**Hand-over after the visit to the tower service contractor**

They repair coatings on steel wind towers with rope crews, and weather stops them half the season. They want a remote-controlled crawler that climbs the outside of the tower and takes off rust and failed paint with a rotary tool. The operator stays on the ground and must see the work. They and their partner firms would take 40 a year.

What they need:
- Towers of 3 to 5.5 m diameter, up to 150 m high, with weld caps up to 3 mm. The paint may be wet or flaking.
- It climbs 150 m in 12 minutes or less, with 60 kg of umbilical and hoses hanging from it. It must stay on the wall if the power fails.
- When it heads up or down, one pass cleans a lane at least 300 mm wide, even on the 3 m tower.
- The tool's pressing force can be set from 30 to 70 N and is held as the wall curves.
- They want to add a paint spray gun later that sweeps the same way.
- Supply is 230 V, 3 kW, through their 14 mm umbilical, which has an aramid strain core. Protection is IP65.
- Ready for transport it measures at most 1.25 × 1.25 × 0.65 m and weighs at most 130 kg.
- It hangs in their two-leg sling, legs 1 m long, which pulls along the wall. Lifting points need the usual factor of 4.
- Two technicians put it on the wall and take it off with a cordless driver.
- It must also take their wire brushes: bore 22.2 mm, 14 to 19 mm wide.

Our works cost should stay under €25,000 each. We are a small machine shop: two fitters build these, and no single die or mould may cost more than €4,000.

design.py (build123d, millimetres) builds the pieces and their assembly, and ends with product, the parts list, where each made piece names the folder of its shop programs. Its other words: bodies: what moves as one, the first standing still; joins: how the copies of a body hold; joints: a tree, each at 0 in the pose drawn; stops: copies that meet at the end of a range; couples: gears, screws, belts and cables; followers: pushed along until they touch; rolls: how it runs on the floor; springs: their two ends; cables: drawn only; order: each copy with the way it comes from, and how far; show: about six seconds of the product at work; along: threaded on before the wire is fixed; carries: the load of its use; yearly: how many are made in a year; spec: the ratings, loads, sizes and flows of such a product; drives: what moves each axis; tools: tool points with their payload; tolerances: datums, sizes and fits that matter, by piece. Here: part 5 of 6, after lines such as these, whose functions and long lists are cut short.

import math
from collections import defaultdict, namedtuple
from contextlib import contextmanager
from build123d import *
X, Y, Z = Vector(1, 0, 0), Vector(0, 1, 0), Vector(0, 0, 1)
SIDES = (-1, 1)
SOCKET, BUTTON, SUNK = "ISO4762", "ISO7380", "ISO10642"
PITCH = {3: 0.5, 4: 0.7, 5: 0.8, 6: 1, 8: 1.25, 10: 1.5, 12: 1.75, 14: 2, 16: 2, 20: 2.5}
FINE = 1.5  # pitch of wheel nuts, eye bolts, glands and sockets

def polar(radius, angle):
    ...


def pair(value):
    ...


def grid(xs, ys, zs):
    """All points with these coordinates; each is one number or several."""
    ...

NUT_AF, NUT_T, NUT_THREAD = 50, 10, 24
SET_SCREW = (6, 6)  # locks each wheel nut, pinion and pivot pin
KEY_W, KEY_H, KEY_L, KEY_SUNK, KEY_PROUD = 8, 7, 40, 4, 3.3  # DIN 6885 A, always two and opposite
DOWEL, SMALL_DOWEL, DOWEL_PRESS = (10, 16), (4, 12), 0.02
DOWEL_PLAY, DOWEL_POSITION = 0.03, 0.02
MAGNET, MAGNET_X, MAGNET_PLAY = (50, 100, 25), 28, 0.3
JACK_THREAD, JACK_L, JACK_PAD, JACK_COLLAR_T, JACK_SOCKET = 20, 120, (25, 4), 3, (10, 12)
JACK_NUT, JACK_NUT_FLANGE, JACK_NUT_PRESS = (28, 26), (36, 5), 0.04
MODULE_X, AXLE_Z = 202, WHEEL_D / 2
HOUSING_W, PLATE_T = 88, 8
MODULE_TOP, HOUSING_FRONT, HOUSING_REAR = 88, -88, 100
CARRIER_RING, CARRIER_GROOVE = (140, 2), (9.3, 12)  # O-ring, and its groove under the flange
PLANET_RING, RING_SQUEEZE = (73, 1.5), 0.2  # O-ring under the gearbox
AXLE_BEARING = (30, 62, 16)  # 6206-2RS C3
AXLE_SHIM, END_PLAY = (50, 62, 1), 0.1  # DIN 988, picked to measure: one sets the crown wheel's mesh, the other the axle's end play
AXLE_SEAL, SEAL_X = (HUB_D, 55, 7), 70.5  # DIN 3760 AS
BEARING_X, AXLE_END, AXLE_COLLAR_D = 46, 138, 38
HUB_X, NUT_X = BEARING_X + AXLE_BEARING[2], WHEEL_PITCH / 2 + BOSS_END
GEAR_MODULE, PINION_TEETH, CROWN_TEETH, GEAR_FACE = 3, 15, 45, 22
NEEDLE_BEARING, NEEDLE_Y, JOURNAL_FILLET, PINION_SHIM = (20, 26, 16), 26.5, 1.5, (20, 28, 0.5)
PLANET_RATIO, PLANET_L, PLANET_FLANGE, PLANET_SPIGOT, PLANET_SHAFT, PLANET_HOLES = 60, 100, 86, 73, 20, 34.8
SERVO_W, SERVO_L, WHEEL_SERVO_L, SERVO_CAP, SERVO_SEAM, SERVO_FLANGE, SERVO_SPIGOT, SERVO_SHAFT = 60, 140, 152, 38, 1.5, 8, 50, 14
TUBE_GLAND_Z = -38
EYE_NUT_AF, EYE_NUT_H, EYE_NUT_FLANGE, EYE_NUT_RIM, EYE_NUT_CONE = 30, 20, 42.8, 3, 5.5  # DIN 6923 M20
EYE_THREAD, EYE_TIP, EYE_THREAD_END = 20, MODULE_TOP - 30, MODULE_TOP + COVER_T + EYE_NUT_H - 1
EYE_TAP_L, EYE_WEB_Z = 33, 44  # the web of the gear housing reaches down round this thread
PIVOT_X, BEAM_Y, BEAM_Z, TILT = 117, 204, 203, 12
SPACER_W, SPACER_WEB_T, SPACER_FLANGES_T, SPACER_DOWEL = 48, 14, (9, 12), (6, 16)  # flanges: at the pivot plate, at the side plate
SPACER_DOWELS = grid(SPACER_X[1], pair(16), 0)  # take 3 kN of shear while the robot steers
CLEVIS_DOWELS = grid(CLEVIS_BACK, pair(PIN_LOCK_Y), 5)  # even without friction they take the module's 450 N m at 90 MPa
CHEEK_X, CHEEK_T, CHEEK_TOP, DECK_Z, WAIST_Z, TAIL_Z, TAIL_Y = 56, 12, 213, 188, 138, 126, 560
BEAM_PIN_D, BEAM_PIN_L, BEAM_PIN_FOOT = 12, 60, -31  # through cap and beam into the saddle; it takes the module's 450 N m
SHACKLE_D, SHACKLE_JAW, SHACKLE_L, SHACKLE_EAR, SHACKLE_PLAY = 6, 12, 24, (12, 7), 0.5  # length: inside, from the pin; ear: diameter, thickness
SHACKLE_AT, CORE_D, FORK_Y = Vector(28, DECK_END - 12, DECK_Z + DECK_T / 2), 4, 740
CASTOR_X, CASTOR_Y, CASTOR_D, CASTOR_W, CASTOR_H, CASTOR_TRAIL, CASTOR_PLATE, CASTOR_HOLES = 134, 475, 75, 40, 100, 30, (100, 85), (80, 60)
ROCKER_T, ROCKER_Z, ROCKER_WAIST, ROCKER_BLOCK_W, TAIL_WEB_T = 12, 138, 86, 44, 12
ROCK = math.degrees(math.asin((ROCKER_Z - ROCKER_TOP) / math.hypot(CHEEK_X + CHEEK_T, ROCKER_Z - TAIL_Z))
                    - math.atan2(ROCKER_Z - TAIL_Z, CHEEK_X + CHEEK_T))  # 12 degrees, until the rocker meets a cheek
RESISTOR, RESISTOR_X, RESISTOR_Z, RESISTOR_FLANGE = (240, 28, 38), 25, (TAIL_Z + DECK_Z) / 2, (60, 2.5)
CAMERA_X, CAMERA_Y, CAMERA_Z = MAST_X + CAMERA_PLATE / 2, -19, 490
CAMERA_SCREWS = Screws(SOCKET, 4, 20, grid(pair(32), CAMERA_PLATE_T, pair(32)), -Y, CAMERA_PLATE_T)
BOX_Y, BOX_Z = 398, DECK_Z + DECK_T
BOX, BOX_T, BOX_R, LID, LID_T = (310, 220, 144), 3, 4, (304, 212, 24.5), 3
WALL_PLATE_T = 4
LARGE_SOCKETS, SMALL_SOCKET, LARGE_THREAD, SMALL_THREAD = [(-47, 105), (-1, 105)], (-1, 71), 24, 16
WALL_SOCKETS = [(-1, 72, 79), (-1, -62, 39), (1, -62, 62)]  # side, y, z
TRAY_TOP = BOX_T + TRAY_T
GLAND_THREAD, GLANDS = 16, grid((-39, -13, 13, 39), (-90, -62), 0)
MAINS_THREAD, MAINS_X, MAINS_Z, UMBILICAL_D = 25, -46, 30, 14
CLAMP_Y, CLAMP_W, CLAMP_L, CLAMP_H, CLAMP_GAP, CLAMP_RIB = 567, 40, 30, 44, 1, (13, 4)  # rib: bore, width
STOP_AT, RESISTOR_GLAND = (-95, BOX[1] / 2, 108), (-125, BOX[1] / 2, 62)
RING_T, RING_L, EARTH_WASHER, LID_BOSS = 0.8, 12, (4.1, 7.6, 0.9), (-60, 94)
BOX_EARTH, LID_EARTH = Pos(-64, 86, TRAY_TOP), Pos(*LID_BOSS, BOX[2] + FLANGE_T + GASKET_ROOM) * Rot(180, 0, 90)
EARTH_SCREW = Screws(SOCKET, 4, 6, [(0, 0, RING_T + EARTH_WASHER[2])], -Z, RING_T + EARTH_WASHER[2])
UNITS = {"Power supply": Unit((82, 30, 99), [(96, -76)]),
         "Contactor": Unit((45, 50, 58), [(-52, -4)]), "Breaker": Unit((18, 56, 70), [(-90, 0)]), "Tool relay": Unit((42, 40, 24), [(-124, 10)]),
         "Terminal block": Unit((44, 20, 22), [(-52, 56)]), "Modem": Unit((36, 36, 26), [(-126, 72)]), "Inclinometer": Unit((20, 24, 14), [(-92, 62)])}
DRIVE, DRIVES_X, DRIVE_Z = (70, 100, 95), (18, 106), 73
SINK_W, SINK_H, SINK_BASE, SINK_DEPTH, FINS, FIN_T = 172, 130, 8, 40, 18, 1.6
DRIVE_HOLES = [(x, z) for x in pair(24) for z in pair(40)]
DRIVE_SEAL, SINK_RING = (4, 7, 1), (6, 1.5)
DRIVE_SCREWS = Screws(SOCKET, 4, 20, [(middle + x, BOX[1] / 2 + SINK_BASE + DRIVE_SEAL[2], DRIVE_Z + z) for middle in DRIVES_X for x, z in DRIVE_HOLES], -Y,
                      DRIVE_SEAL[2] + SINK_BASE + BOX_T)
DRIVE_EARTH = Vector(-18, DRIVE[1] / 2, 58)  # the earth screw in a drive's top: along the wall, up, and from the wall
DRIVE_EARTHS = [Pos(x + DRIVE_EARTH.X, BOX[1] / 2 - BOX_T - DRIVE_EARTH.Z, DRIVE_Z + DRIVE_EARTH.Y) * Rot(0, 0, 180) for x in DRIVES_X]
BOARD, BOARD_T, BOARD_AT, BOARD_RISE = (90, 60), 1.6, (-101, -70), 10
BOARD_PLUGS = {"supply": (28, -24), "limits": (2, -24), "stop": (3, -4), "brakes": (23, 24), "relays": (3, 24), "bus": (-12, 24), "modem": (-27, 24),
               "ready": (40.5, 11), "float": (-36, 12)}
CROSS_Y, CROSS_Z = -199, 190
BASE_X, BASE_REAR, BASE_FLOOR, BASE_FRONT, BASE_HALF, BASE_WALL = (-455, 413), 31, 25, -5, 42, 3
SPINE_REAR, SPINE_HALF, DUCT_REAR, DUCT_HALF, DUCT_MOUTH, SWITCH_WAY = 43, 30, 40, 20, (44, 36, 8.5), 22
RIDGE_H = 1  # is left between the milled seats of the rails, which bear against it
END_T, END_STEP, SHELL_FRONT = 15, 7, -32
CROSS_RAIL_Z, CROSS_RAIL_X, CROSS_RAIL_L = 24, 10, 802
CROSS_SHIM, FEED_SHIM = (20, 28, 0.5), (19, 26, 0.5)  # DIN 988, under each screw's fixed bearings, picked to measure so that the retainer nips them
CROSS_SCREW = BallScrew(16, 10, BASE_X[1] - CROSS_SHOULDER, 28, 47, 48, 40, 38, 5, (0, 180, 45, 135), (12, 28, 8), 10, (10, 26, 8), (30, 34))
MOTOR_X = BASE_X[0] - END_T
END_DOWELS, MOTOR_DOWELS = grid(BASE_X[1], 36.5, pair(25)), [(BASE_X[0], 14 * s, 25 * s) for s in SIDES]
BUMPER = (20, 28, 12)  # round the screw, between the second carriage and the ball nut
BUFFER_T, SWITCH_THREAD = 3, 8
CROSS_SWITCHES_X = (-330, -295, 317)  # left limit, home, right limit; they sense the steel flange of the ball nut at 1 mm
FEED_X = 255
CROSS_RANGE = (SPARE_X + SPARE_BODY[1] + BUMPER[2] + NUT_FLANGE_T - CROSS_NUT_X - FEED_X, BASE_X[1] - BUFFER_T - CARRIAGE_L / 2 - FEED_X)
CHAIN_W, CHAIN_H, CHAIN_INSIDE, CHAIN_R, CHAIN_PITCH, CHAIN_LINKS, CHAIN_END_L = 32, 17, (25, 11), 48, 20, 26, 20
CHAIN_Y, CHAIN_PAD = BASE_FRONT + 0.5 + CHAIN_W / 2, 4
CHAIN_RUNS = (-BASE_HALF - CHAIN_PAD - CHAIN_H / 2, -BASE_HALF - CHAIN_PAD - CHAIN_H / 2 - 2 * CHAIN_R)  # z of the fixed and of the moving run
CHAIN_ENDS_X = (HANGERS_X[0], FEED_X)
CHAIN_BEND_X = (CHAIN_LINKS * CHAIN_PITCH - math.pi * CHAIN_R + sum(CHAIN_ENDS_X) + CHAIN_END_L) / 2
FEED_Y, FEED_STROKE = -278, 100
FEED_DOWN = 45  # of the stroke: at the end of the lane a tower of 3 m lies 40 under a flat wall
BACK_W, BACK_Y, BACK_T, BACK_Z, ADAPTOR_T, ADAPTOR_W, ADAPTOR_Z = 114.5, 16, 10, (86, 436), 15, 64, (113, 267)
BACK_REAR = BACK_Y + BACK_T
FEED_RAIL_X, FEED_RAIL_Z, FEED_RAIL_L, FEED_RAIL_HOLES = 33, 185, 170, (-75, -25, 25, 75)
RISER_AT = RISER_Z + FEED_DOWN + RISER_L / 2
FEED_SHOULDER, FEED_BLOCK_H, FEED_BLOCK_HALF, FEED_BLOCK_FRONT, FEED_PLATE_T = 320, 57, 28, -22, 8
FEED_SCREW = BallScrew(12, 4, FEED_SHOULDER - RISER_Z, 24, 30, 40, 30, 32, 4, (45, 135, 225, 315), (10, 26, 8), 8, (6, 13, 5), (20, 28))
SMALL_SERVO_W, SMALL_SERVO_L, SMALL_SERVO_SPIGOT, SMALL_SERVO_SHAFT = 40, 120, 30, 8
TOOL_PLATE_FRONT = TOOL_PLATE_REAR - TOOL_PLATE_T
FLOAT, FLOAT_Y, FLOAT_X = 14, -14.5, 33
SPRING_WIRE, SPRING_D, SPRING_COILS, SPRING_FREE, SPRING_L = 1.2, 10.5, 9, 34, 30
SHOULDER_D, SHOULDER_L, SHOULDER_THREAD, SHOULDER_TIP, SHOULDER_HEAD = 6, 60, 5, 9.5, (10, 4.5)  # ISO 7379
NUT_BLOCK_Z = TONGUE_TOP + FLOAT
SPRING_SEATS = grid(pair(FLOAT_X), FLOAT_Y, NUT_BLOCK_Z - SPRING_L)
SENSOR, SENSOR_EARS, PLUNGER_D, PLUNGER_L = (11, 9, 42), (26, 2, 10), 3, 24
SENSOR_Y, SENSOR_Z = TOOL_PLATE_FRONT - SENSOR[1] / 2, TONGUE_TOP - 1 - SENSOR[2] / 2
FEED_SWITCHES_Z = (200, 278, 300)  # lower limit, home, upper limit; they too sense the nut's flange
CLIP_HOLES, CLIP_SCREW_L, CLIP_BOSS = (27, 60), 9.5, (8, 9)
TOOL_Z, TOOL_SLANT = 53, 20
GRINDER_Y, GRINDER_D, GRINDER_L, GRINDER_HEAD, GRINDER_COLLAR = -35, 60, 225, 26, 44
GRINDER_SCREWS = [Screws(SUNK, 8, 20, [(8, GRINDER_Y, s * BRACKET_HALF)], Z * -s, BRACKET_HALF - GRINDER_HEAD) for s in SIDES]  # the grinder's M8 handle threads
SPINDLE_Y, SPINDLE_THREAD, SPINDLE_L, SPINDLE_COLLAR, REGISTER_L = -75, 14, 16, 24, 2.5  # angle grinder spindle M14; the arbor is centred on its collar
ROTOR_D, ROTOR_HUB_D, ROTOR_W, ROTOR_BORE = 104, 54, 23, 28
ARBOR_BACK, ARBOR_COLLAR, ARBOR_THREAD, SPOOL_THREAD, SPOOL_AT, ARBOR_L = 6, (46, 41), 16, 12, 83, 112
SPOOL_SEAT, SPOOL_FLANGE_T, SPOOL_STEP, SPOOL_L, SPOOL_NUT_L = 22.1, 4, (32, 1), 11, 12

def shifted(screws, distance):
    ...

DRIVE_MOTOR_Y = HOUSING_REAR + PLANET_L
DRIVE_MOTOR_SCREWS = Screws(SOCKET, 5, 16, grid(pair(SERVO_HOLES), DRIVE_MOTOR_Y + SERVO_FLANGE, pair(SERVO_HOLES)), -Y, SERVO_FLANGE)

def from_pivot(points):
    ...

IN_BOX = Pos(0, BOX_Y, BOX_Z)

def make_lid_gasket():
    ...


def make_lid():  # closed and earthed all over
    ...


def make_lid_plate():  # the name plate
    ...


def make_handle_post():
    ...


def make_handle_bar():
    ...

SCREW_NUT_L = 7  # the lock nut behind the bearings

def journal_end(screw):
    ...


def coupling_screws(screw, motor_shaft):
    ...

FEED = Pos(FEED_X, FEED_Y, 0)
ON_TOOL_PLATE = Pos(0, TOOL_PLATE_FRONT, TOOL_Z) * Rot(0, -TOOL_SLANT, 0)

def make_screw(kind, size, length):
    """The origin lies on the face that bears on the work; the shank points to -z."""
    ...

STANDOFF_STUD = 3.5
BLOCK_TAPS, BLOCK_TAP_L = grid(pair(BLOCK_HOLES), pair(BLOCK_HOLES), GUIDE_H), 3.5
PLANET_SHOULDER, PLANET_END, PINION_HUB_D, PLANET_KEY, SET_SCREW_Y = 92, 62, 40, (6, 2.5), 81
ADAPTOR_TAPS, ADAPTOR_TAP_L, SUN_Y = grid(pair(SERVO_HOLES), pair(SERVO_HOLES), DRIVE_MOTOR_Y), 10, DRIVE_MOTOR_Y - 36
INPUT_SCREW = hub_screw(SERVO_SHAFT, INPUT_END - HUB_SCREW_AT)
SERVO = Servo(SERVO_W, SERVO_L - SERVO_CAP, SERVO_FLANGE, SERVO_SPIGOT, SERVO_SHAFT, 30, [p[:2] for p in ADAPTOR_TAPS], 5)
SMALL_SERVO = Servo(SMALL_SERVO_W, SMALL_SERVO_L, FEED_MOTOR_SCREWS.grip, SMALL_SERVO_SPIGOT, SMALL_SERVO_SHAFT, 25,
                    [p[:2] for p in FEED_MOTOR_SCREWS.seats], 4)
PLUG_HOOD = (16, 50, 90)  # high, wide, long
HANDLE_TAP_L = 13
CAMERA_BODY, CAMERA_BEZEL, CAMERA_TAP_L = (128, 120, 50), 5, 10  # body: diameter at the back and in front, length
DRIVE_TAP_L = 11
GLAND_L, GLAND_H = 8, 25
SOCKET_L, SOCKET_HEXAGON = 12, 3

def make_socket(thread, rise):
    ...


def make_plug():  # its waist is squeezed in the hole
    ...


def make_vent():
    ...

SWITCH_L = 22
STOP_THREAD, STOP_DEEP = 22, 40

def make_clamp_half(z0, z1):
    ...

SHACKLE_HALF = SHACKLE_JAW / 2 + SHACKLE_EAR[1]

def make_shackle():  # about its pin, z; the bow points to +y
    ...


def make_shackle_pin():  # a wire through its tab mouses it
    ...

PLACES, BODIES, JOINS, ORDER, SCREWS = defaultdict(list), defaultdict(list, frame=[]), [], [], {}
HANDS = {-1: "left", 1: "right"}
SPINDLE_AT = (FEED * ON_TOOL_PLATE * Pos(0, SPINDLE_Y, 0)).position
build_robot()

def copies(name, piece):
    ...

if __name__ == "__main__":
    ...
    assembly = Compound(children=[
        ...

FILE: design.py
        *copies("Small socket", make_socket(SMALL_THREAD, 1.5)),  # Small socket
        *copies("Vent", make_vent()),  # Vent
        *copies("Lid", make_lid()),  # Lid
        *copies("Plug", make_plug()),  # Plug
        *copies("Lid plate", make_lid_plate()),  # Lid plate
        *copies("Handle post", make_handle_post()),  # Handle post
        *copies("Lid gasket", make_lid_gasket()),  # Lid gasket
        *copies("Handle bar", make_handle_bar()),  # Handle bar
        *copies("Umbilical clamp", make_clamp_half(0, MAINS_Z - CLAMP_GAP / 2)),  # Umbilical clamp
        *copies("Umbilical clamp cap", make_clamp_half(MAINS_Z + CLAMP_GAP / 2, CLAMP_H)),  # Umbilical clamp cap
        *copies("Shackle", make_shackle()),  # Shackle
        *copies("Shackle pin", make_shackle_pin()),  # Shackle pin
        *copies("Sunk screw M3x6", make_screw(SUNK, 3, 6)),  # Sunk screw M3x6
        *copies("Sunk screw M3x10", make_screw(SUNK, 3, 10)),  # Sunk screw M3x10
        *copies("Sunk screw M3x16", make_screw(SUNK, 3, 16)),  # Sunk screw M3x16
        *copies("Sunk screw M4x12", make_screw(SUNK, 4, 12)),  # Sunk screw M4x12
        *copies("Sunk screw M4x16", make_screw(SUNK, 4, 16)),  # Sunk screw M4x16
        *copies("Sunk screw M4x20", make_screw(SUNK, 4, 20)),  # Sunk screw M4x20
        *copies("Sunk screw M5x16", make_screw(SUNK, 5, 16)),  # Sunk screw M5x16
        *copies("Sunk screw M5x20", make_screw(SUNK, 5, 20)),  # Sunk screw M5x20
        *copies("Sunk screw M5x25", make_screw(SUNK, 5, 25)),  # Sunk screw M5x25
        *copies("Sunk screw M6x20", make_screw(SUNK, 6, 20)),  # Sunk screw M6x20
        *copies("Sunk screw M6x25", make_screw(SUNK, 6, 25)),  # Sunk screw M6x25
        *copies("Sunk screw M8x20", make_screw(SUNK, 8, 20)),  # Sunk screw M8x20
        *copies("Cap screw M3x6", make_screw(SOCKET, 3, 6)),  # Cap screw M3x6
        *copies("Cap screw M3x8", make_screw(SOCKET, 3, 8)),  # Cap screw M3x8
        *copies("Cap screw M3x10", make_screw(SOCKET, 3, 10)),  # Cap screw M3x10
        *copies("Cap screw M3x25", make_screw(SOCKET, 3, 25)),  # Cap screw M3x25
        *copies("Cap screw M3x30", make_screw(SOCKET, 3, 30)),  # Cap screw M3x30
        *copies("Cap screw M4x6", make_screw(SOCKET, 4, 6)),  # Cap screw M4x6
        *copies("Cap screw M4x12", make_screw(SOCKET, 4, 12)),  # Cap screw M4x12
        *copies("Cap screw M4x20", make_screw(SOCKET, 4, 20)),  # Cap screw M4x20
        *copies("Cap screw M4x25", make_screw(SOCKET, 4, 25)),  # Cap screw M4x25
        *copies("Cap screw M4x55", make_screw(SOCKET, 4, 55)),  # Cap screw M4x55
        *copies("Cap screw M5x16", make_screw(SOCKET, 5, 16)),  # Cap screw M5x16
        *copies("Cap screw M5x20", make_screw(SOCKET, 5, 20)),  # Cap screw M5x20
        *copies("Cap screw M5x25", make_screw(SOCKET, 5, 25)),  # Cap screw M5x25
        *copies("Cap screw M6x20", make_screw(SOCKET, 6, 20)),  # Cap screw M6x20
        *copies("Cap screw M6x25", make_screw(SOCKET, 6, 25)),  # Cap screw M6x25
        *copies("Cap screw M6x30", make_screw(SOCKET, 6, 30)),  # Cap screw M6x30
        *copies("Cap screw M6x50", make_screw(SOCKET, 6, 50)),  # Cap screw M6x50
        *copies("Cap screw M8x16", make_screw(SOCKET, 8, 16)),  # Cap screw M8x16
        *copies("Cap screw M8x25", make_screw(SOCKET, 8, 25)),  # Cap screw M8x25
        *copies("Button screw M3x8", make_screw(BUTTON, 3, 8)),  # Button screw M3x8
        *copies("Button screw M3x10", make_screw(BUTTON, 3, 10)),  # Button screw M3x10
        *copies("Button screw M3x12", make_screw(BUTTON, 3, 12)),  # Button screw M3x12
        *copies("Button screw M4x8", make_screw(BUTTON, 4, 8)),  # Button screw M4x8
        *copies("Button screw M4x10", make_screw(BUTTON, 4, 10)),  # Button screw M4x10
        *copies("Button screw M4x12", make_screw(BUTTON, 4, 12)),  # Button screw M4x12
        *copies("Button screw M6x10", make_screw(BUTTON, 6, 10)),  # Button screw M6x10
        *copies("Button screw M6x16", make_screw(BUTTON, 6, 16)),  # Button screw M6x16
        *copies("Button screw M6x20", make_screw(BUTTON, 6, 20)),  # Button screw M6x20
    ])

# ================================================================ what the pieces are
ALUMINIUM, SHEET, EXTRUDED, STRONG = "aluminium 6061-T6", "aluminium 5052-H32", "aluminium 6063-T6", "aluminium 7075-T6"
MILD, ALLOY, STAINLESS = "mild steel S235", "alloy steel 42CrMo4", "stainless steel 304"
BRIGHT, BLACK, BLUE, GREY = "aluminium", "#2b2b2d paint", "#1d4f9c anodised aluminium", "#9a9a9c anodised aluminium"
BLACK_ZINC = "blackened steel"  # zinc plated and passivated black
MADE = [
    (ALUMINIUM, "#f2f4f6 paint", ["Wheel"]),
    ("rubber", "black rubber", ["Tyre"]),
    ("rubber EPDM", "black rubber", ["Stop pad", "Lid gasket"]),
    (ALUMINIUM, BLUE, ["Gear housing", "Bearing cover"]),
    (ALUMINIUM, BRIGHT, ["Side plate", "Pivot plate", "Motor tube", "Tube end", "Beam saddle", "Beam cap", "Right cheek", "Left cheek", "Tie rod", "Right nose arm",
                         "Left nose arm", "Plate spacer", "Nose plate", "Toe clamp", "Deck", "Jack bar", "Tail web", "Rocker", "Rocker block", "Keel",
                         "Camera plate", "Lid", "Handle post", "Handle bar", "Socket plate", "Front plate", "Vent plate", "Gear tray", "Bearing block",
                         "Cross retainer", "Adaptor", "Back plate",
                         "Foot plate", "Feed stop", "Feed block", "Feed retainer", "Feed motor plate", "Nut block", "Tool plate", "Tool bracket", "Rotor"]),
    (ALUMINIUM, "#cfc9bb anodised aluminium", ["Carriage", "Spare carriage"]),
    (ALUMINIUM, "#2b2b2d anodised aluminium", ["Motor plate", "End plate", "Feed wall", "Riser"]),
    (EXTRUDED, BRIGHT, ["Slide base"]),
    (EXTRUDED, GREY, ["Slide cover"]),
    (STRONG, "#454547 anodised aluminium", ["Cross beam"]),
    (STRONG, BRIGHT, ["Mast", "Camera arm", "Fender arm", "Cable hook", "Cable hanger"]),
    (SHEET, BRIGHT, ["Box", "Box front", "Box back", "Box flange", "Chain arm"]),
    (SHEET, BLACK, ["Module cover", "Tool cover"]),
    (SHEET, "#626060 paint", ["Lid plate"]),
    (MILD, "nickel", ["Yoke"]),
    (MILD, "zinc steel", ["Outer wheel nut"]),
    (MILD, BLACK_ZINC, ["Inner wheel nut"]),
    (ALLOY, "zinc steel", ["Axle", "Wheel hub"]),
    (ALLOY, "chrome", ["Pivot pin"]),
    (ALLOY, BLACK_ZINC, ["Clevis", "Arbor", "Spool", "Spool nut", "Fender pin"]),
    (STAINLESS, "stainless steel", ["Magnet skin", "Float spring", "Guard", "Hood clip", "Rotor flange"]),
    ("phosphor bronze", "bronze", ["Jack nut"]),
    ("PA12", "#2b2b2d plastic", ["Hood", "Magnet cage"]),
    ("FR4", "green", ["Control board"]),
    (ALLOY, "chrome", ["Eye bolt"]),
]
pieces = {name: {"folder": name.lower().removeprefix("outer ").removeprefix("inner ").replace(" ", "_"), "material": material, "finish": finish}
          for material, finish, names in MADE for name in names}


def thread(male, d, start, way, length, pitch=None):
    return {"male": male, "d": d, "pitch": pitch or PITCH[d], "from": list(Vector(start)), "to": list(Vector(start) + way * length)}


def bought(name, material, finish, grams, *threads):
    return {"bought": name, "material": material, "finish": finish, "grams": grams, **({"threads": list(threads)} if threads else {})}


def hub_thread(screws):
    return thread(False, screws.size, shifted(screws, screws.grip)[0], screws.way, screws.length - screws.grip + 1)


ORIGIN = (0, 0, 0)
for name, threads in {
    "Axle": [thread(True, NUT_THREAD, (0, 0, s * AXLE_END), Z * -s, AXLE_END - NUT_X + 1, FINE) for s in SIDES],
    "Outer wheel nut": [thread(False, NUT_THREAD, ORIGIN, Z, NUT_T, FINE)],
    "Inner wheel nut": [thread(False, NUT_THREAD, ORIGIN, Z, NUT_T, FINE)],
    "Arbor": [thread(True, SPOOL_THREAD, (0, 0, ARBOR_L), -Z, ARBOR_L - SPOOL_AT - 3.5)],
    "Gear housing": [thread(False, EYE_THREAD, (0, 0, MODULE_TOP), -Z, EYE_TAP_L, FINE)],
    "Eye bolt": [thread(True, EYE_THREAD, (0, 0, EYE_TIP), Z, EYE_THREAD_END - EYE_TIP, FINE)],
    "Slide base": [thread(False, SWITCH_THREAD, p, -Y, BASE_REAR - BASE_FLOOR + RIDGE_H, 1) for p in grid(CROSS_SWITCHES_X, BASE_REAR, 0)],
    "Back plate": [thread(False, SWITCH_THREAD, p, -Y, BACK_T, 1) for p in grid(0, BACK_REAR, FEED_SWITCHES_Z)],
    "Jack nut": [thread(False, JACK_THREAD, (0, 0, JACK_NUT[1]), -Z, JACK_NUT[1] + JACK_NUT_FLANGE[1])],
    "Spool": [thread(False, SPOOL_THREAD, ORIGIN, Z, SPOOL_L)],
    "Spool nut": [thread(False, SPOOL_THREAD, ORIGIN, Z, SPOOL_NUT_L)],
}.items():
    pieces[name]["threads"] = threads

SERVO_NAME = "AC servo motor 230 V {} W 3000 rpm with brake and absolute encoder, flange {}"
SMALL_SERVO_NAME = SERVO_NAME.format(100, SMALL_SERVO_W)
GEARBOX_NAME = f"planetary gearbox, flange {PLANET_FLANGE}, {PLANET_RATIO}:1, 110 N m, 175 N m peak"
GRINDER_NAME = "geared angle sander, motor 230 V 1200 W with speed control and run-down brake, 1100 to 3700 rpm, 4 N m, spindle M14"
CASTOR_NAME = "heavy swivel castor, top plate {} x {}, {} x {} polyurethane on iron, 250 kg".format(*CASTOR_PLATE, CASTOR_D, CASTOR_W)
CAMERA_NAME = "pan and tilt dome camera 24 V 10 W, IP66"
CHAIN_NAME = "energy chain, inside {} x {}, bend radius {}, {} links of {}, with its two end brackets".format(*CHAIN_INSIDE, CHAIN_R, CHAIN_LINKS, CHAIN_PITCH)
CLAMP_NAME = f"split cable clamp, ribbed, for a cable of {UMBILICAL_D}"
SHACKLE_NAME = f"forged D shackle {SHACKLE_D} with screw pin, stainless A4, working load 3 kN"
SENSOR_NAME = "linear potentiometer 5 V, 5 kilohm, stroke 15, spring return, IP67"
block_taps = [thread(False, 3, p, -Z, BLOCK_TAP_L) for p in BLOCK_TAPS]
pieces |= {name: {"bought": f"{screws.kind} M{screws.size}x{screws.length}"} for name, screws in SCREWS.items()}
pieces |= {
    "Set screw": {"bought": f"ISO4026 M{SET_SCREW[0]}x{SET_SCREW[1]}"},
    "Tapping screw": {"bought": f"TAPPING 2.9x{CLIP_SCREW_L}"},
    "Dowel": {"bought": "ISO2338 {}x{}".format(*DOWEL)},
    "Spacer dowel": {"bought": "ISO2338 {}x{}".format(*SPACER_DOWEL)},
    "Small dowel": {"bought": "ISO2338 {}x{}".format(*SMALL_DOWEL)},
    "Jacking screw": bought(f"thrust screw M{JACK_THREAD} x {JACK_L}, black stainless A4, hexagon socket {JACK_SOCKET[0]} at the top, swivelling nylon pad of "
                            f"{JACK_PAD[0]}, 10 kN", "stainless steel 316", "blackened steel", 265, thread(True, JACK_THREAD, ORIGIN, Z, JACK_L)),
    "Shoulder screw": bought(f"shoulder screw ISO 7379 {SHOULDER_D} x {SHOULDER_L}, M{SHOULDER_THREAD}", "alloy steel", "blackened steel", 17,
                             thread(True, SHOULDER_THREAD, (0, 0, -SHOULDER_TIP), Z, SHOULDER_TIP - 2.4)),
    "Needle bearing": bought("drawn cup needle bearing HK2016, {} x {} x {}".format(*NEEDLE_BEARING), "bearing steel", "steel", 19),
    "Pinion shim": bought("shim ring DIN 988 {} x {} x {}".format(*PINION_SHIM), "steel", "steel", 1.2),
    "Axle shim": bought("shim ring DIN 988 {} x {} x {}".format(*AXLE_SHIM), "steel", "steel", 8.3),
    "Cross shim": bought("shim ring DIN 988 {} x {} x {}".format(*CROSS_SHIM), "steel", "steel", 1.2),
    "Feed shim": bought("shim ring DIN 988 {} x {} x {}".format(*FEED_SHIM), "steel", "steel", 1),
    "Beam pin": {"bought": f"ISO2338 {BEAM_PIN_D}x{BEAM_PIN_L}"},
    "Cover O-ring": {"bought": "ORING {}x{}".format(*CARRIER_RING)},
    "Gearbox O-ring": {"bought": "ORING {}x{}".format(*PLANET_RING)},
    "Sink O-ring": {"bought": "ORING {}x{}".format(*SINK_RING)},
    "Circlip": {**bought("shaft circlip DIN 471 20 x 1.2, groove 19 x 1.3", "stainless spring steel", "stainless steel", 1.3), "flexible": True},
    "Bonded seal": bought("bonded seal M6, 6.7 x 11 x 1, nitrile, 400 bar", "zinc steel", "zinc steel", 0.35),
    "Drive screw seal": bought("bonded seal M4, 4.5 x 7 x 1, nitrile, 400 bar", "zinc steel", "zinc steel", 0.15),
    "Shared gland": bought("cable gland M16 x 1.5 with a multi-hole seal for leads of 3 to 5 mm, nylon, IP68", "PA6", "black plastic", 8,
                           thread(True, GLAND_THREAD, ORIGIN, -Z, GLAND_L, FINE)),
    "Arbor nut": {"bought": f"ISO4035 M{ARBOR_THREAD}", "finish": "blackened steel"},
    "Buffer": bought("self-adhesive rubber buffer 10 x 3", "rubber", "black rubber", 0.3),
    "Bumper": bought("rubber spring {} x {} x {}".format(*BUMPER), "rubber", "black rubber", 4),
    "Key": bought(f"parallel key DIN6885 A {KEY_W} x {KEY_H} x {KEY_L}, steel C45", "steel C45", "steel", 16.8),
    "Flange nut": bought(f"flange nut DIN 6923 M{EYE_THREAD} x {FINE}, smooth, stainless", STAINLESS, "stainless steel", 90,
                         thread(False, EYE_THREAD, ORIGIN, Z, EYE_NUT_H, FINE)),
    "Standoff": bought("male-female hexagon standoff M3 x 10 + 3.5, brass", "brass", "nickel", 2, thread(True, 3, ORIGIN, -Z, STANDOFF_STUD),
                       thread(False, 3, (0, 0, BOARD_RISE), -Z, 7)),
    "Shaft seal": bought("rotary shaft seal {} x {} x {}, type AS, nbr".format(*AXLE_SEAL), "rubber", "black rubber", 15),
    "Bush": bought("flanged composite bush 20 x 23 x 16.5, flange 30", "mild steel strip with sintered bronze and PTFE lining", "tin-plated steel", 15.8),
    "Crown wheel": bought(f"bevel gear, module {GEAR_MODULE}, {CROWN_TEETH} teeth, hardened", "case-hardening steel 16MnCr5", "steel", 1530),
    "Pinion": bought(f"bevel gear, module {GEAR_MODULE}, {PINION_TEETH} teeth, cut to order with a journal of {NEEDLE_BEARING[0]} h5, hardened and ground",
                     "case-hardening steel 16MnCr5", "steel", 375, thread(False, SET_SCREW[0], (PINION_HUB_D / 2, 0, SET_SCREW_Y), -X, 7.2)),

    "Gearbox": bought(GEARBOX_NAME, "steel", "steel", 1700, *(thread(False, DRIVE_MOTOR_SCREWS.size, p, -Z, ADAPTOR_TAP_L) for p in ADAPTOR_TAPS)),
    "Gearbox output": bought(GEARBOX_NAME, "steel", "steel", 1050),
    "Gearbox key": bought(GEARBOX_NAME, "steel", "steel", 7.5),
    "Gearbox input": bought(GEARBOX_NAME, "steel", "steel", 150, hub_thread(INPUT_SCREW)),
    "Feed servo": bought(SMALL_SERVO_NAME, "aluminium", "#58585a paint", 520),
    "Feed servo rotor": bought(SMALL_SERVO_NAME, "steel", "steel", 130),
    "Grinder": bought(GRINDER_NAME, "aluminium", "#3a3a3c paint", 1900,
                      *(thread(False, s.size, shifted(s, s.grip)[0], s.way, HANDLE_TAP_L) for s in GRINDER_SCREWS)),
    "Grinder spindle": bought(GRINDER_NAME, "steel", "steel", 170, thread(True, SPINDLE_THREAD, ORIGIN, Z, SPINDLE_L)),
    "Castor plate": bought(CASTOR_NAME, "zinc steel", "zinc steel", 380),
    "Castor fork": bought(CASTOR_NAME, "zinc steel", "zinc steel", 330),
    "Castor wheel": bought(CASTOR_NAME, "rubber", "grey", 570),
    "Magnet": bought("neodymium block magnet N50M, {} x {} x {}, nickel plated".format(*MAGNET), "neodymium", "nickel", 938),
    "Abrasive segment": bought(f"grinding segment for coatings, aluminium with one nickel-bonded layer of carbide grit 24, {ROTOR_W} wide, 40 m/s", "aluminium",
                               "#a9bccb anodised aluminium", 75),
    "Fixed chain end": bought(CHAIN_NAME, "PA6-GF30", "black plastic", 9),
    "Moving chain end": bought(CHAIN_NAME, "PA6-GF30", "black plastic", 6),
    "Float sensor": bought(SENSOR_NAME, "PBT-GF30", "black plastic", 9),
    "Float sensor plunger": bought(SENSOR_NAME, STAINLESS, "stainless steel", 1.3),
    "Camera": bought(CAMERA_NAME, "aluminium", "#3c3c3e paint", 650,
                     *(thread(False, CAMERA_SCREWS.size, (x, y, 0), Z, CAMERA_TAP_L) for x, _, y in CAMERA_SCREWS.seats)),
    "Camera dome": bought(CAMERA_NAME, "PC", "#0a0a0b plastic", 250),
    "Gland": {"bought": f"GLAND M{GLAND_THREAD}"},
    "Mains gland": bought("cable gland M25 x 1.5 with reduced seal, cable 11 to 15 mm, nylon, IP68", "PA6", "black plastic", 17,
                          thread(True, MAINS_THREAD, ORIGIN, -Z, GLAND_L, FINE)),
    "Gland nut": bought("hex lock nut M16x1.5, 19 across flats, 2.8 high", "brass", "nickel", 3.1, thread(False, GLAND_THREAD, ORIGIN, Z, 2.8, FINE)),
    "Mains gland nut": bought("hex lock nut M25x1.5, 30 across flats, 3.5 high", "brass", "nickel", 8.5, thread(False, MAINS_THREAD, ORIGIN, Z, 3.5, FINE)),
    "Stop button": bought("emergency stop button 22 mm, 40 mm head, twist release, 2 NC, IP65", "PA6", "red plastic", 56,
                          thread(True, STOP_THREAD, ORIGIN, -Z, 13, FINE)),
    "Stop button nut": bought("hex lock nut M22x1.5, 27 across flats, 3.5 high", "brass", "nickel", 7.5, thread(False, STOP_THREAD, ORIGIN, Z, 3.5, FINE)),
    "Large socket": bought("spare panel socket M24, 12 pins, IP67", "PA6", "black plastic", 14, thread(True, LARGE_THREAD, ORIGIN, -Z, SOCKET_L, FINE)),
    "Small socket": bought("spare panel socket M16, 5 pins, IP67", "PA6", "black plastic", 6, thread(True, SMALL_THREAD, ORIGIN, -Z, SOCKET_L, FINE)),
    "Wall socket": bought("spare panel socket M16, 5 pins, metal shell, IP67", "brass", "nickel", 18, thread(True, SMALL_THREAD, ORIGIN, -Z, SOCKET_L, FINE)),
    "Plug": bought("rubber grommet, blind, for a 10 mm hole, 3 mm panel, EPDM", "rubber", "black rubber", 0.5),
    "Earth lug": bought("crimp ring terminal M4, 1.5-2.5 mm2", "copper, tinned", "tin", 0.7),
    "Earth lock washer": bought("spring lock washer M4, DIN 127 B, 4.1 x 7.6 x 0.9", "zinc steel", "zinc steel", 0.2),
    "Vent": bought("pressure balancing vent M8, IP67", "PA6", "black plastic", 1, thread(True, 8, ORIGIN, -Z, 6)),
    "Limit switch": bought("inductive proximity switch M8 x 1, 24 V, range 1.5 mm", STAINLESS, "stainless steel", 9,
                           thread(True, SWITCH_THREAD, ORIGIN, Z, SWITCH_L, 1)),
    "Switch nut": {"bought": f"ISO4035 M{SWITCH_THREAD}x1"},
    "Umbilical clamp": bought(CLAMP_NAME, "PA6-GF30", "black plastic", 40),
    "Umbilical clamp cap": bought(CLAMP_NAME, "PA6-GF30", "black plastic", 17),
    "Shackle": bought(SHACKLE_NAME, "stainless steel 316", "stainless steel", 23, thread(False, SHACKLE_D, (0, 0, -SHACKLE_HALF), Z, SHACKLE_EAR[1])),
    "Shackle pin": bought(SHACKLE_NAME, "stainless steel 316", "stainless steel", 8, thread(True, SHACKLE_D, (0, 0, -SHACKLE_HALF), Z, SHACKLE_EAR[1] + 1.5)),
    "Servo drive": bought("twin servo drive 230 V, 2 x 750 W, 4 A, 12 A peak, cold plate, brake chopper, ready contact 2 A, RS-485", "aluminium", "aluminium", 950,
                          *(thread(False, DRIVE_SCREWS.size, p, Z, DRIVE_TAP_L) for p in DRIVE_HOLES),
                          thread(False, EARTH_SCREW.size, DRIVE_EARTH, -Y, EARTH_SCREW.length)),
    "Heat sink": bought(f"extruded heat sink {SINK_W} x {SINK_H} x {SINK_DEPTH}, 0.5 K/W, drilled and counterbored to order", EXTRUDED, BRIGHT, 790),
    "Braking resistor": bought("braking resistor 47 ohm 400 W in an earthed aluminium case, IP65, with thermal switch", "aluminium", "aluminium", 560),
    "Power supply": bought("enclosed power supply 24 V 75 W, 3.2 A, 99 x 82 x 30", "aluminium", "aluminium", 300),
    "Contactor": bought("safety contactor, 2 poles, 230 V 25 A, coil 24 V", "PA6", "light grey plastic", 240),
    "Breaker": bought("circuit breaker 230 V 16 A, live and neutral", "PA6", "light grey plastic", 110),
    "Tool relay": bought("solid state relay 230 V 25 A, input 24 V", "PA6", "black plastic", 90),
    "Terminal block": bought("terminal block, 6 ways, 230 V 25 A, with an earth bar of 6 ways", "PA6", "grey plastic", 45),
    "Modem": bought("power-line modem 230 V 3 W, Ethernet and serial", "ABS", "black plastic", 50),
    "Inclinometer": bought("inclinometer, 2 axes, 24 V, RS-485", "aluminium", "black paint", 20),
}
for name, watts, case, rotor in (("Servo", 600, 1130, 430), ("Cross servo", 400, 930, 350)):
    motor = SERVO_NAME.format(watts, SERVO_W)
    pieces |= {name: bought(motor, "aluminium", "#58585a paint", case), f"{name} seam": bought(motor, "aluminium", BRIGHT, 20),
               f"{name} cap": bought(motor, "PA6-GF30", "#2b2b2d plastic", 400), f"{name} rotor": bought(motor, "steel", "steel", rotor)}
BEARINGS = {"Axle bearing": ("ball bearing 6206-2RS C3", AXLE_BEARING, 200), "Cross bearing": ("angular contact bearing 7001", CROSS_SCREW.bearing, 22),
            "Feed bearing": ("angular contact bearing 7000", FEED_SCREW.bearing, 19)}
for name, (code, sizes, grams) in BEARINGS.items():
    for part, share in (("inner", 0.3), ("outer", 0.7)):
        pieces[f"{name} {part} ring"] = bought(f"{code}, {' x '.join(map(str, sizes))}", "bearing steel", "ground steel", round(grams * share, 1))
for slide, screw, servo, end_bearing, rail_length, grams in (("Cross", CROSS_SCREW, SERVO, 6000, CROSS_RAIL_L, (1250, 230, 60)),
    ("Feed", FEED_SCREW, SMALL_SERVO, 686, FEED_RAIL_L, (200, 110, 20))):
    screw_name, journal = f"ball screw and nut {screw.d} x {screw.lead}, thread {screw.length} long", screw.bearing[0]
    rail_name = f"profile rail and carriage miniature 12, long, {rail_length} long, 3.72 kN"
    pieces |= {
        f"{slide} ball screw": bought(screw_name, "bearing steel", "ground steel", grams[0],
                                      thread(True, journal, (0, 0, journal_end(screw)), Z, SCREW_NUT_L + 2, 1)),
        f"{slide} ball nut": bought(screw_name, "bearing steel", "ground steel", grams[1]),
        f"{slide} lock nut": bought(f"precision lock nut M{journal} x 1", "steel", "blackened steel", 7, thread(False, journal, ORIGIN, Z, SCREW_NUT_L, 1)),
        f"{slide} coupling": bought(f"shaft coupling {screw.coupling[0]} x {screw.coupling[1]} with clamping hubs", "aluminium", "aluminium", grams[2],
                                    *map(hub_thread, coupling_screws(screw, servo.shaft))),
        f"{slide} rail": bought(rail_name, "bearing steel", "ground steel", round(0.65 * rail_length)),
        f"{slide} rail block": bought(rail_name, "bearing steel", "ground steel", 54, *block_taps),
        f"{slide} end bearing inner ring": {"bought": f"BEARING {end_bearing}"},
        f"{slide} end bearing outer ring": {"bought": f"BEARING {end_bearing}"},
    }

# The holes of each pair of dowels: a point on each one's axis, inside the piece
DOWEL_HOLES = {"Pivot plate": [p - X * PLATE_T / 2 for p in from_pivot(CLEVIS_DOWELS)], "Clevis": [Vector(p) - X * PLATE_T / 2 for p in CLEVIS_DOWELS],
               "Side plate": [p - X * PLATE_T / 2 for p in from_pivot(SPACER_DOWELS)], "Plate spacer": [Vector(p) - X * PLATE_T / 2 for p in SPACER_DOWELS],
               "Motor plate": [Vector(p) - X * END_T / 2 for p in MOTOR_DOWELS], "Bearing block": [Vector(p) + X * SMALL_DOWEL[1] / 4 for p in MOTOR_DOWELS]}
tolerances = {name: {"features": [{"at": list(p), "size": "H7", "position": DOWEL_POSITION} for p in points]} for name, points in DOWEL_HOLES.items()}

# ================================================================ how it moves
BEVEL_RATIO = CROWN_TEETH // PINION_TEETH
# The 600 W servos give 1.91 N m, the 400 W one 1.27 and the 100 W one 0.32; gears and ball screws lose an eighth of it.
# Loaded, a side takes 150 N m to climb, and 210 to 300 to steer while its inner tyre skids.
# The tool works while the robot heads up or down. The tool plate clears a flat wall by 7, and a tower by 4, for a weld's cap, in a lane from the left
# end of the stroke to 120 right of the middle on 3 m, and to 200 on 5.5 m. The segments keep their diameter, so that stays as they wear.
FEED_RANGE, TOUCH = (-FEED_DOWN, FEED_STROKE - FEED_DOWN), ROTOR_D / 2 - TOOL_Z  # touch: the feed at which the rotors meet a flat wall
WHEEL_SPEED, WHEEL_TORQUE, WHEEL_PEAK = 100, 300, 400  # degrees a second for 16 m/min; N m after losses; N m at the drive's current limit


def joint(name, kind, on, moves, point, axis, **more):
    return {"name": name, "type": kind, "on": on, "moves": moves, "at": list(point), "axis": list(axis), **more}


# The tail rocks freely: its magnets draw both castors onto the wall.
joints, couples, drives = [joint("tail rock", "hinge", "frame", "rocker", (0, CASTOR_Y, ROCKER_Z), Y, range=list(pair(round(ROCK, 2))), holds_by="load")], [], []
stops = [{"joint": "tail rock", "at": -side * round(ROCK, 2), "between": ["Rocker-1", f"{hand.title()} cheek-1"]} for side, hand in HANDS.items()]
for k, (side, hand) in enumerate(HANDS.items(), 1):
    module, axle, castor = f"{hand} module", (side * MODULE_X, 0, AXLE_Z), (side * CASTOR_X, CASTOR_Y, CASTOR_H)
    # The tilt is free: the magnets draw both tyres of a module onto the wall, whose curve sets it.
    joints += [joint(f"{hand} tilt", "hinge", "frame", module, (side * PIVOT_X, BEAM_Y, BEAM_Z), Y, range=list(pair(TILT)), holds_by="load"),
               joint(f"{hand} drive", "hinge", module, f"{hand} wheels", axle, X),
               joint(f"{hand} pinion", "hinge", module, f"{hand} pinion", axle, Y),
               joint(f"{hand} rotor", "hinge", module, f"{hand} rotor", axle, Y),
               joint(f"{hand} swivel", "hinge", "rocker", f"{hand} castor", castor, Z),
               joint(f"{hand} castor roll", "hinge", f"{hand} castor", f"{hand} castor wheel", (castor[0], CASTOR_Y + CASTOR_TRAIL, CASTOR_D / 2), X)]
    couples += [{"follows": f"{hand} pinion", "drive": f"{hand} drive", "ratio": -BEVEL_RATIO, "between": [f"Pinion-{k}", f"Crown wheel-{k}"]},
                {"follows": f"{hand} rotor", "drive": f"{hand} pinion", "ratio": PLANET_RATIO, "between": [f"Gearbox input-{k}", f"Gearbox output-{k}"],
                 "unit": True}]
    stops += [{"joint": f"{hand} tilt", "at": angle, "between": [f"Clevis-{k}", "Cross beam-1"]} for angle in pair(TILT)]
    drives.append({"joint": f"{hand} drive", "by": [f"Servo-{k}", f"Servo rotor-{k}"], "rated": WHEEL_TORQUE, "peak": WHEEL_PEAK, "speed": WHEEL_SPEED,
                   "brake": True})
joints += [joint("cross", "slide", "frame", "cross carriage", (FEED_X, CROSS_Y, CROSS_Z), X, range=list(CROSS_RANGE)),
           joint("cross screw", "hinge", "frame", "cross screw", (0, CROSS_Y, CROSS_Z), X),
           joint("feed", "slide", "cross carriage", "feed nut", (FEED_X, FEED_Y, RISER_AT), Z, range=list(FEED_RANGE)),
           joint("float", "slide", "feed nut", "feed carriage", (FEED_X, FEED_Y, RISER_AT), Z, range=[0, FLOAT]),
           joint("plunger", "slide", "feed carriage", "plunger", (FEED_X, FEED_Y + SENSOR_Y, NUT_BLOCK_Z), Z, range=[-FLOAT, 0]),
           joint("feed screw", "hinge", "cross carriage", "feed screw", (FEED_X, FEED_Y, FEED_SHOULDER), Z),
           joint("spindle", "hinge", "feed carriage", "spindle", SPINDLE_AT, -Y)]
couples += [{"follows": f"{slide} screw", "drive": slide, "ratio": -360 / screw.lead,
             "between": [f"{slide.title()} ball screw-1", f"{slide.title()} ball nut-1"], "unit": True}
             for slide, screw in (("cross", CROSS_SCREW), ("feed", FEED_SCREW))]
stops += [{"joint": "cross", "at": CROSS_RANGE[0], "between": ["Cross ball nut-1", "Bumper-1"]},
          {"joint": "cross", "at": CROSS_RANGE[1], "between": ["Carriage-1", "Buffer-1"]},
          {"joint": "feed", "at": FEED_RANGE[0], "between": ["Riser-1", "Foot plate-1"]},
          {"joint": "feed", "at": FEED_RANGE[1], "between": ["Riser-1", "Feed stop-1"]},
          {"joint": "float", "at": 0, "between": ["Shoulder screw-1", "Nut block-1"]},
          {"joint": "float", "at": FLOAT, "between": ["Tool plate-1", "Nut block-1"]}]
springs = [{"copy": f"Float spring-{k}", "from": ["feed carriage", [FEED_X + x, FEED_Y + y, z]], "to": ["feed nut", [FEED_X + x, FEED_Y + y, z + SPRING_L]]}
           for k, (x, y, z) in enumerate(SPRING_SEATS, 1)]
drives += [{"joint": "cross", "by": ["Cross servo-1", "Cross servo rotor-1"], "rated": 700, "peak": 1400, "speed": 250, "brake": True},
           {"joint": "feed", "by": ["Feed servo-1", "Feed servo rotor-1"], "rated": 450, "peak": 900, "speed": 50, "brake": True},
           {"joint": "spindle", "by": ["Grinder-1", "Grinder spindle-1"], "rated": 2, "peak": 4, "speed": 21000}]

# ================================================================ cables
def cable(d, *way, finish="black rubber"):
    """Through these corners, each bent to three diameters or to its fourth number; a body's name stands before the corners that it carries."""
    body, corners, radii = "frame", [], []
    for item in way:
        if isinstance(item, str):
            body = item
        else:
            x, y, z, radius, *_ = *item, 3.1 * d
            corners.append((body, Vector(x, y, z)))
            radii.append(radius)
    runs = [b - a for (_, a), (_, b) in zip(corners, corners[1:])]
    points = [(*corners[0], runs[0])]
    for (body, corner), radius, before, after in zip(corners[1:], radii[1:], runs, runs[1:]):
        back = radius * math.tan(math.radians(before.get_angle(after)) / 2)
        for point, run in ((corner - before.normalized() * back, before), (corner + after.normalized() * back, after)):
            points += [(body, point, run)] if (point - points[-1][1]).dot(run.normalized()) > 0.5 else []
    points.append((*corners[-1], runs[-1]))
    return {"d": d, "finish": finish, "through": [[body, [round(v, 2) for v in point], [round(v, 3) for v in run.normalized()]] for body, point, run in points]}


def boxed(x, y, z):
    return Vector(x, BOX_Y + y, BOX_Z + z)


def terminal(name, x=0, y=0, k=0):
    """A point on top of an electrical unit, or on one of the board's plugs."""
    if name in BOARD_PLUGS:
        return boxed(BOARD_AT[0] + BOARD_PLUGS[name][0] + x, BOARD_AT[1] + BOARD_PLUGS[name][1] + y, TRAY_TOP + BOARD_RISE + BOARD_T)
    if name == "Servo drive":
        return boxed(DRIVES_X[k] + x, BOX[1] / 2 - BOX_T - DRIVE[2] / 2 + y, DRIVE_Z + DRIVE[1] / 2)
    a, b = UNITS[name].spots[k]
    return boxed(a + x, b + y, TRAY_TOP + UNITS[name].size[2])


def arch(start, end, height):
    """Up from one point, across at this height in the box, and down to the other."""
    return [start, (start.X, start.Y, BOX_Z + height), (end.X, end.Y, BOX_Z + height), end]


def out_of_box(start, x, row, height, low, aside=Vector()):
    """From a terminal through a gland in the floor, down to the level at which the cable runs on."""
    return arch(start, Vector(x, BOX_Y + GLANDS[row][1], low) + aside, height)


def in_gland(radius, angle):
    """A lead's place in a shared gland."""
    return Vector(*polar(radius, angle))


def on_tool(x, y, z):
    return (FEED * ON_TOOL_PLATE * Pos(x, y, z)).position


def in_chain(y, z=0):
    """One lane of the energy chain, from its fixed end to its moving end."""
    y, upper, lower, radius = CROSS_Y + CHAIN_Y + y, CROSS_Z + CHAIN_RUNS[0] + z, CROSS_Z + CHAIN_RUNS[1] - z, CHAIN_R + z
    start, end = (x + CHAIN_END_L / 2 for x in CHAIN_ENDS_X)
    return [(start, y, upper), (CHAIN_BEND_X + radius, y, upper, radius), (CHAIN_BEND_X + radius, y, lower, radius), "cross carriage", (end, y, lower)]


def to_carriage(x, turn_x, height, *lane):
    """Forward between the cheeks at this x, through the chain, and round to the back of the feed slide at this height."""
    way = in_chain(*lane)
    (_, y, upper), (_, _, lower) = way[0], way[-1]
    return [(x, 200, upper), (x, y, upper), *way, (turn_x, y, lower), (turn_x, RISING_Y, height)]


MOTOR_CABLE, LEAD = 8, 3
# All that runs in the chain is chain cable, rated for bends of 7.5 diameters, and is tied at both of its ends.
FEED_CABLE = 6  # the feed servo's power, earth and brake: 6 x 0.34 mm2, screened, 300 V
ENCODER_CABLE = 4.5  # its encoder: 2 x 2 x 0.14 mm2, screened
TOOL_CABLE = 6  # the grinder: 3 x 1 mm2, 300/500 V
# They lie side by side, the encoder's furthest from the power; the four sensor leads share two lanes.
LANE_WIDTHS = (ENCODER_CABLE, LEAD, LEAD, FEED_CABLE, TOOL_CABLE)
LANE_GAP = (CHAIN_INSIDE[0] - sum(LANE_WIDTHS)) / (len(LANE_WIDTHS) + 1)
ENCODER_LANE, *LEAD_LANES, FEED_LANE, TOOL_LANE = (sum(LANE_WIDTHS[:k]) + (k + 1) * LANE_GAP + (d - CHAIN_INSIDE[0]) / 2 for k, d in enumerate(LANE_WIDTHS))
UPPER_RUN, LOWER_RUN, RISING_Y = 134, 116, FEED_Y + BACK_REAR + 9
DUCT_Y, DUCT_LOW, DUCT_HIGH = CROSS_Y + (BASE_REAR + DUCT_REAR) / 2, CROSS_Z - 13, CROSS_Z + 14.5
HOOD_END = SERVO_W / 2 + PLUG_HOOD[0] / 2
cables = [cable(CHAIN_H, *in_chain(y), finish="black plastic") for y in pair((CHAIN_W - CHAIN_H) / 2)]
for side, hand in HANDS.items():
    x, z = side * MODULE_X, AXLE_Z + TUBE_GLAND_Z
    cables.append(cable(MOTOR_CABLE, *out_of_box(terminal("Servo drive", side * 20, -35), side * 39, 1, 162, LOWER_RUN), (side * 124, 336, LOWER_RUN),
                        (side * 124, 415, LOWER_RUN), f"{hand} module", (x, 415, z), (x, DRIVE_MOTOR_Y + WHEEL_SERVO_L, z)))
cables += [
    cable(MOTOR_CABLE, *out_of_box(terminal("Servo drive", -20, -35, 1), 13, 1, 162, LOWER_RUN - 8), (13, 60, LOWER_RUN - 8), (13, -90, DUCT_LOW),
          (13, DUCT_Y, DUCT_LOW), (BASE_X[0] + 20, DUCT_Y, DUCT_LOW), (MOTOR_X - 20, CROSS_Y + HOOD_END, CROSS_Z),
          (MOTOR_X - SERVO_L + PLUG_HOOD[2], CROSS_Y + HOOD_END, CROSS_Z)),
    cable(FEED_CABLE, *out_of_box(terminal("Servo drive", 20, -35, 1), -13, 1, 162, LOWER_RUN), (-13, 250, LOWER_RUN),
          *to_carriage(-13, FEED_X - 38, 60, FEED_LANE), (FEED_X + 49, RISING_Y, 60), (FEED_X + 49, RISING_Y, 320), (FEED_X, FEED_Y + 48, 370),
          (FEED_X, FEED_Y + 48, 415), (FEED_X, FEED_Y + SMALL_SERVO_W / 2, 415)),
    cable(ENCODER_CABLE, *out_of_box(terminal("Servo drive", 20, -27, 1), -39, 0, 153, UPPER_RUN, in_gland(2.3, 0)),
          *to_carriage(-36, FEED_X - 23, 54, ENCODER_LANE), (FEED_X + 55, RISING_Y, 54), (FEED_X + 55, RISING_Y, 325), (FEED_X + 8, FEED_Y + 48, 375),
          (FEED_X + 8, FEED_Y + 48, 428), (FEED_X + 8, FEED_Y + SMALL_SERVO_W / 2, 428)),
    cable(TOOL_CABLE, *out_of_box(terminal("Tool relay", 0, -10), 13, 0, 112, LOWER_RUN + 6), (13, 250, LOWER_RUN + 6), *to_carriage(24, FEED_X - 45, 48, TOOL_LANE),
          (FEED_X + 60, RISING_Y, 48), (FEED_X + 85, RISING_Y, 30),
          "feed carriage", on_tool(130, 17, -75), on_tool(130, 17, 0), on_tool(205, 17, 0), on_tool(205, GRINDER_Y + GRINDER_D / 2, 0)),
    cable(5, *arch(terminal("Servo drive", -25, 20), boxed(RESISTOR_GLAND[0], 70, RESISTOR_GLAND[2]), 140),
          (RESISTOR_GLAND[0], TAIL_Y + RESISTOR[1] / 2, BOX_Z + RESISTOR_GLAND[2]),
          (RESISTOR_X + 10 - RESISTOR[0] / 2, TAIL_Y + RESISTOR[1] / 2, RESISTOR_Z + RESISTOR[2] / 2)),
]
UP_THE_MAST = [(72, 308, 150), (72, 262, 142), (72, 160, 142), (72, 110, 185), (72, 110, 228), (65, 93, 250), (65, 93, 293), (65, 45, 366), (65, 45, CAMERA_Z),
               (CAMERA_X, 30, CAMERA_Z), (CAMERA_X, CAMERA_Y - 2, CAMERA_Z)]
for d, start, height, aside in ((5, terminal("Modem", -8, -8), 124, Vector()), (LEAD, terminal("Power supply"), 130, Vector(0, 3, 3))):
    cables.append(cable(d, *out_of_box(start, 39, 0, height, UP_THE_MAST[0][2] + aside.Z, Y * aside.Y), *(aside + p for p in UP_THE_MAST)))
for k, x in enumerate(CROSS_SWITCHES_X):
    run, lane, mouth = UPPER_RUN + 12 + 3.2 * k, DUCT_Y + 2 - 3.4 * (k == 0), 3.5 * k - 6
    cables.append(cable(LEAD, *out_of_box(terminal("limits", 2.5 * k - 7.5), -39, 0, 62, run, in_gland(3, 107 + 73 * k)), (-39, 200, run), (mouth, -40, run),
                        (mouth, -120, DUCT_HIGH), (mouth, lane, DUCT_HIGH), (x - math.copysign(25, x), lane, DUCT_HIGH), (x, DUCT_Y + 2, DUCT_HIGH),
                        (x, DUCT_Y + 2, CROSS_Z + SWITCH_THREAD / 2)))
ends = []
for k, z in enumerate(FEED_SWITCHES_Z):
    top, rising = z + (70.5 if k == 0 else 0), FEED_X + 35 + 3.2 * k
    last_run = [(FEED_X, RISING_Y, top), (FEED_X, RISING_Y, z + SWITCH_THREAD / 2)] if k == 0 else [(FEED_X + SWITCH_THREAD / 2, RISING_Y, z)]
    ends.append((terminal("limits", 2.5 * k), [(rising, RISING_Y, 79 - 3.2 * k), (rising, RISING_Y, top), *last_run]))
beside, before = FEED_X + 61, FEED_Y + TOOL_PLATE_FRONT - 2.5
ends.append((terminal("float"), [(FEED_X + 25, RISING_Y, 69), (FEED_X + 40, FEED_Y + 27, 69), (FEED_X + 110, FEED_Y + 27, 69), (FEED_X + 110, RISING_Y, 124),
                                 "feed carriage", (beside, RISING_Y - 22, 124), (beside, before, 124), (FEED_X + 22, before, 156),
                                 (FEED_X + SENSOR[0] / 2, before, 156)]))
for k, (start, end) in enumerate(ends):
    y, z = LEAD_LANES[k // 2], 2 - 4 * (k % 2)
    cables.append(cable(LEAD, *out_of_box(start, -13, 0, 70, UPPER_RUN + z, in_gland(2.2, 90 * k)),
                        *to_carriage(y - 18, FEED_X - 33 - y, 79 - 3.2 * k, y, z), *end))
stop_contacts = lambda x: [boxed(STOP_AT[0] + x, STOP_AT[1] - STOP_DEEP, STOP_AT[2]), boxed(STOP_AT[0] + x, 40, STOP_AT[2])]
relay_plug, coil, earth = terminal("relays", 2.5), terminal("Contactor", -16, 0), (IN_BOX * BOX_EARTH * Pos(RING_L, 0, 2.1)).position
lid_earth, stop_plug = (IN_BOX * LID_EARTH * Pos(RING_L, 0, 2.1)).position, terminal("stop")
in_wall = [boxed(s * (BOX[0] / 2 - SOCKET_L), y, z) for s, y, z in WALL_SOCKETS]
sockets = [in_wall[1], *(boxed(SOCKET_L - BOX[0] / 2 - WALL_PLATE_T, *p) for p in (*LARGE_SOCKETS, SMALL_SOCKET)), in_wall[0]]
behind, bus = lambda p: Vector(SOCKET_L - BOX[0] / 2 + 11, p.Y, p.Z), terminal("bus", -4)
cables += [cable(3, a - Z * 2, behind(a) - Z * 2, behind(b) + Z * 2, b + Z * 2, finish="grey plastic") for a, b in zip(sockets, sockets[1:])]

for k, location in enumerate(DRIVE_EARTHS):  # the second lead passes over the first drive's lug
    bar, lug = terminal("Terminal block", 14 - 5 * k, -7), (IN_BOX * location * Pos(RING_L, 0, 2.1)).position
    rise = [lug + (-30, 0, 8), lug - X * 10] * k
    cables.append(cable(3, bar, (bar.X, bar.Y, lug.Z + 8 * k), *rise, lug, finish="green plastic"))
# The umbilical's aramid core leaves it at a moulded fork, and ends in a spliced eye on the shackle. From the fork on, the cable lies slack.
fork, eye = Vector(SHACKLE_AT.X, FORK_Y, SHACKLE_AT.Z), SHACKLE_AT + Y * (SHACKLE_L + (SHACKLE_D - CORE_D) / 2)
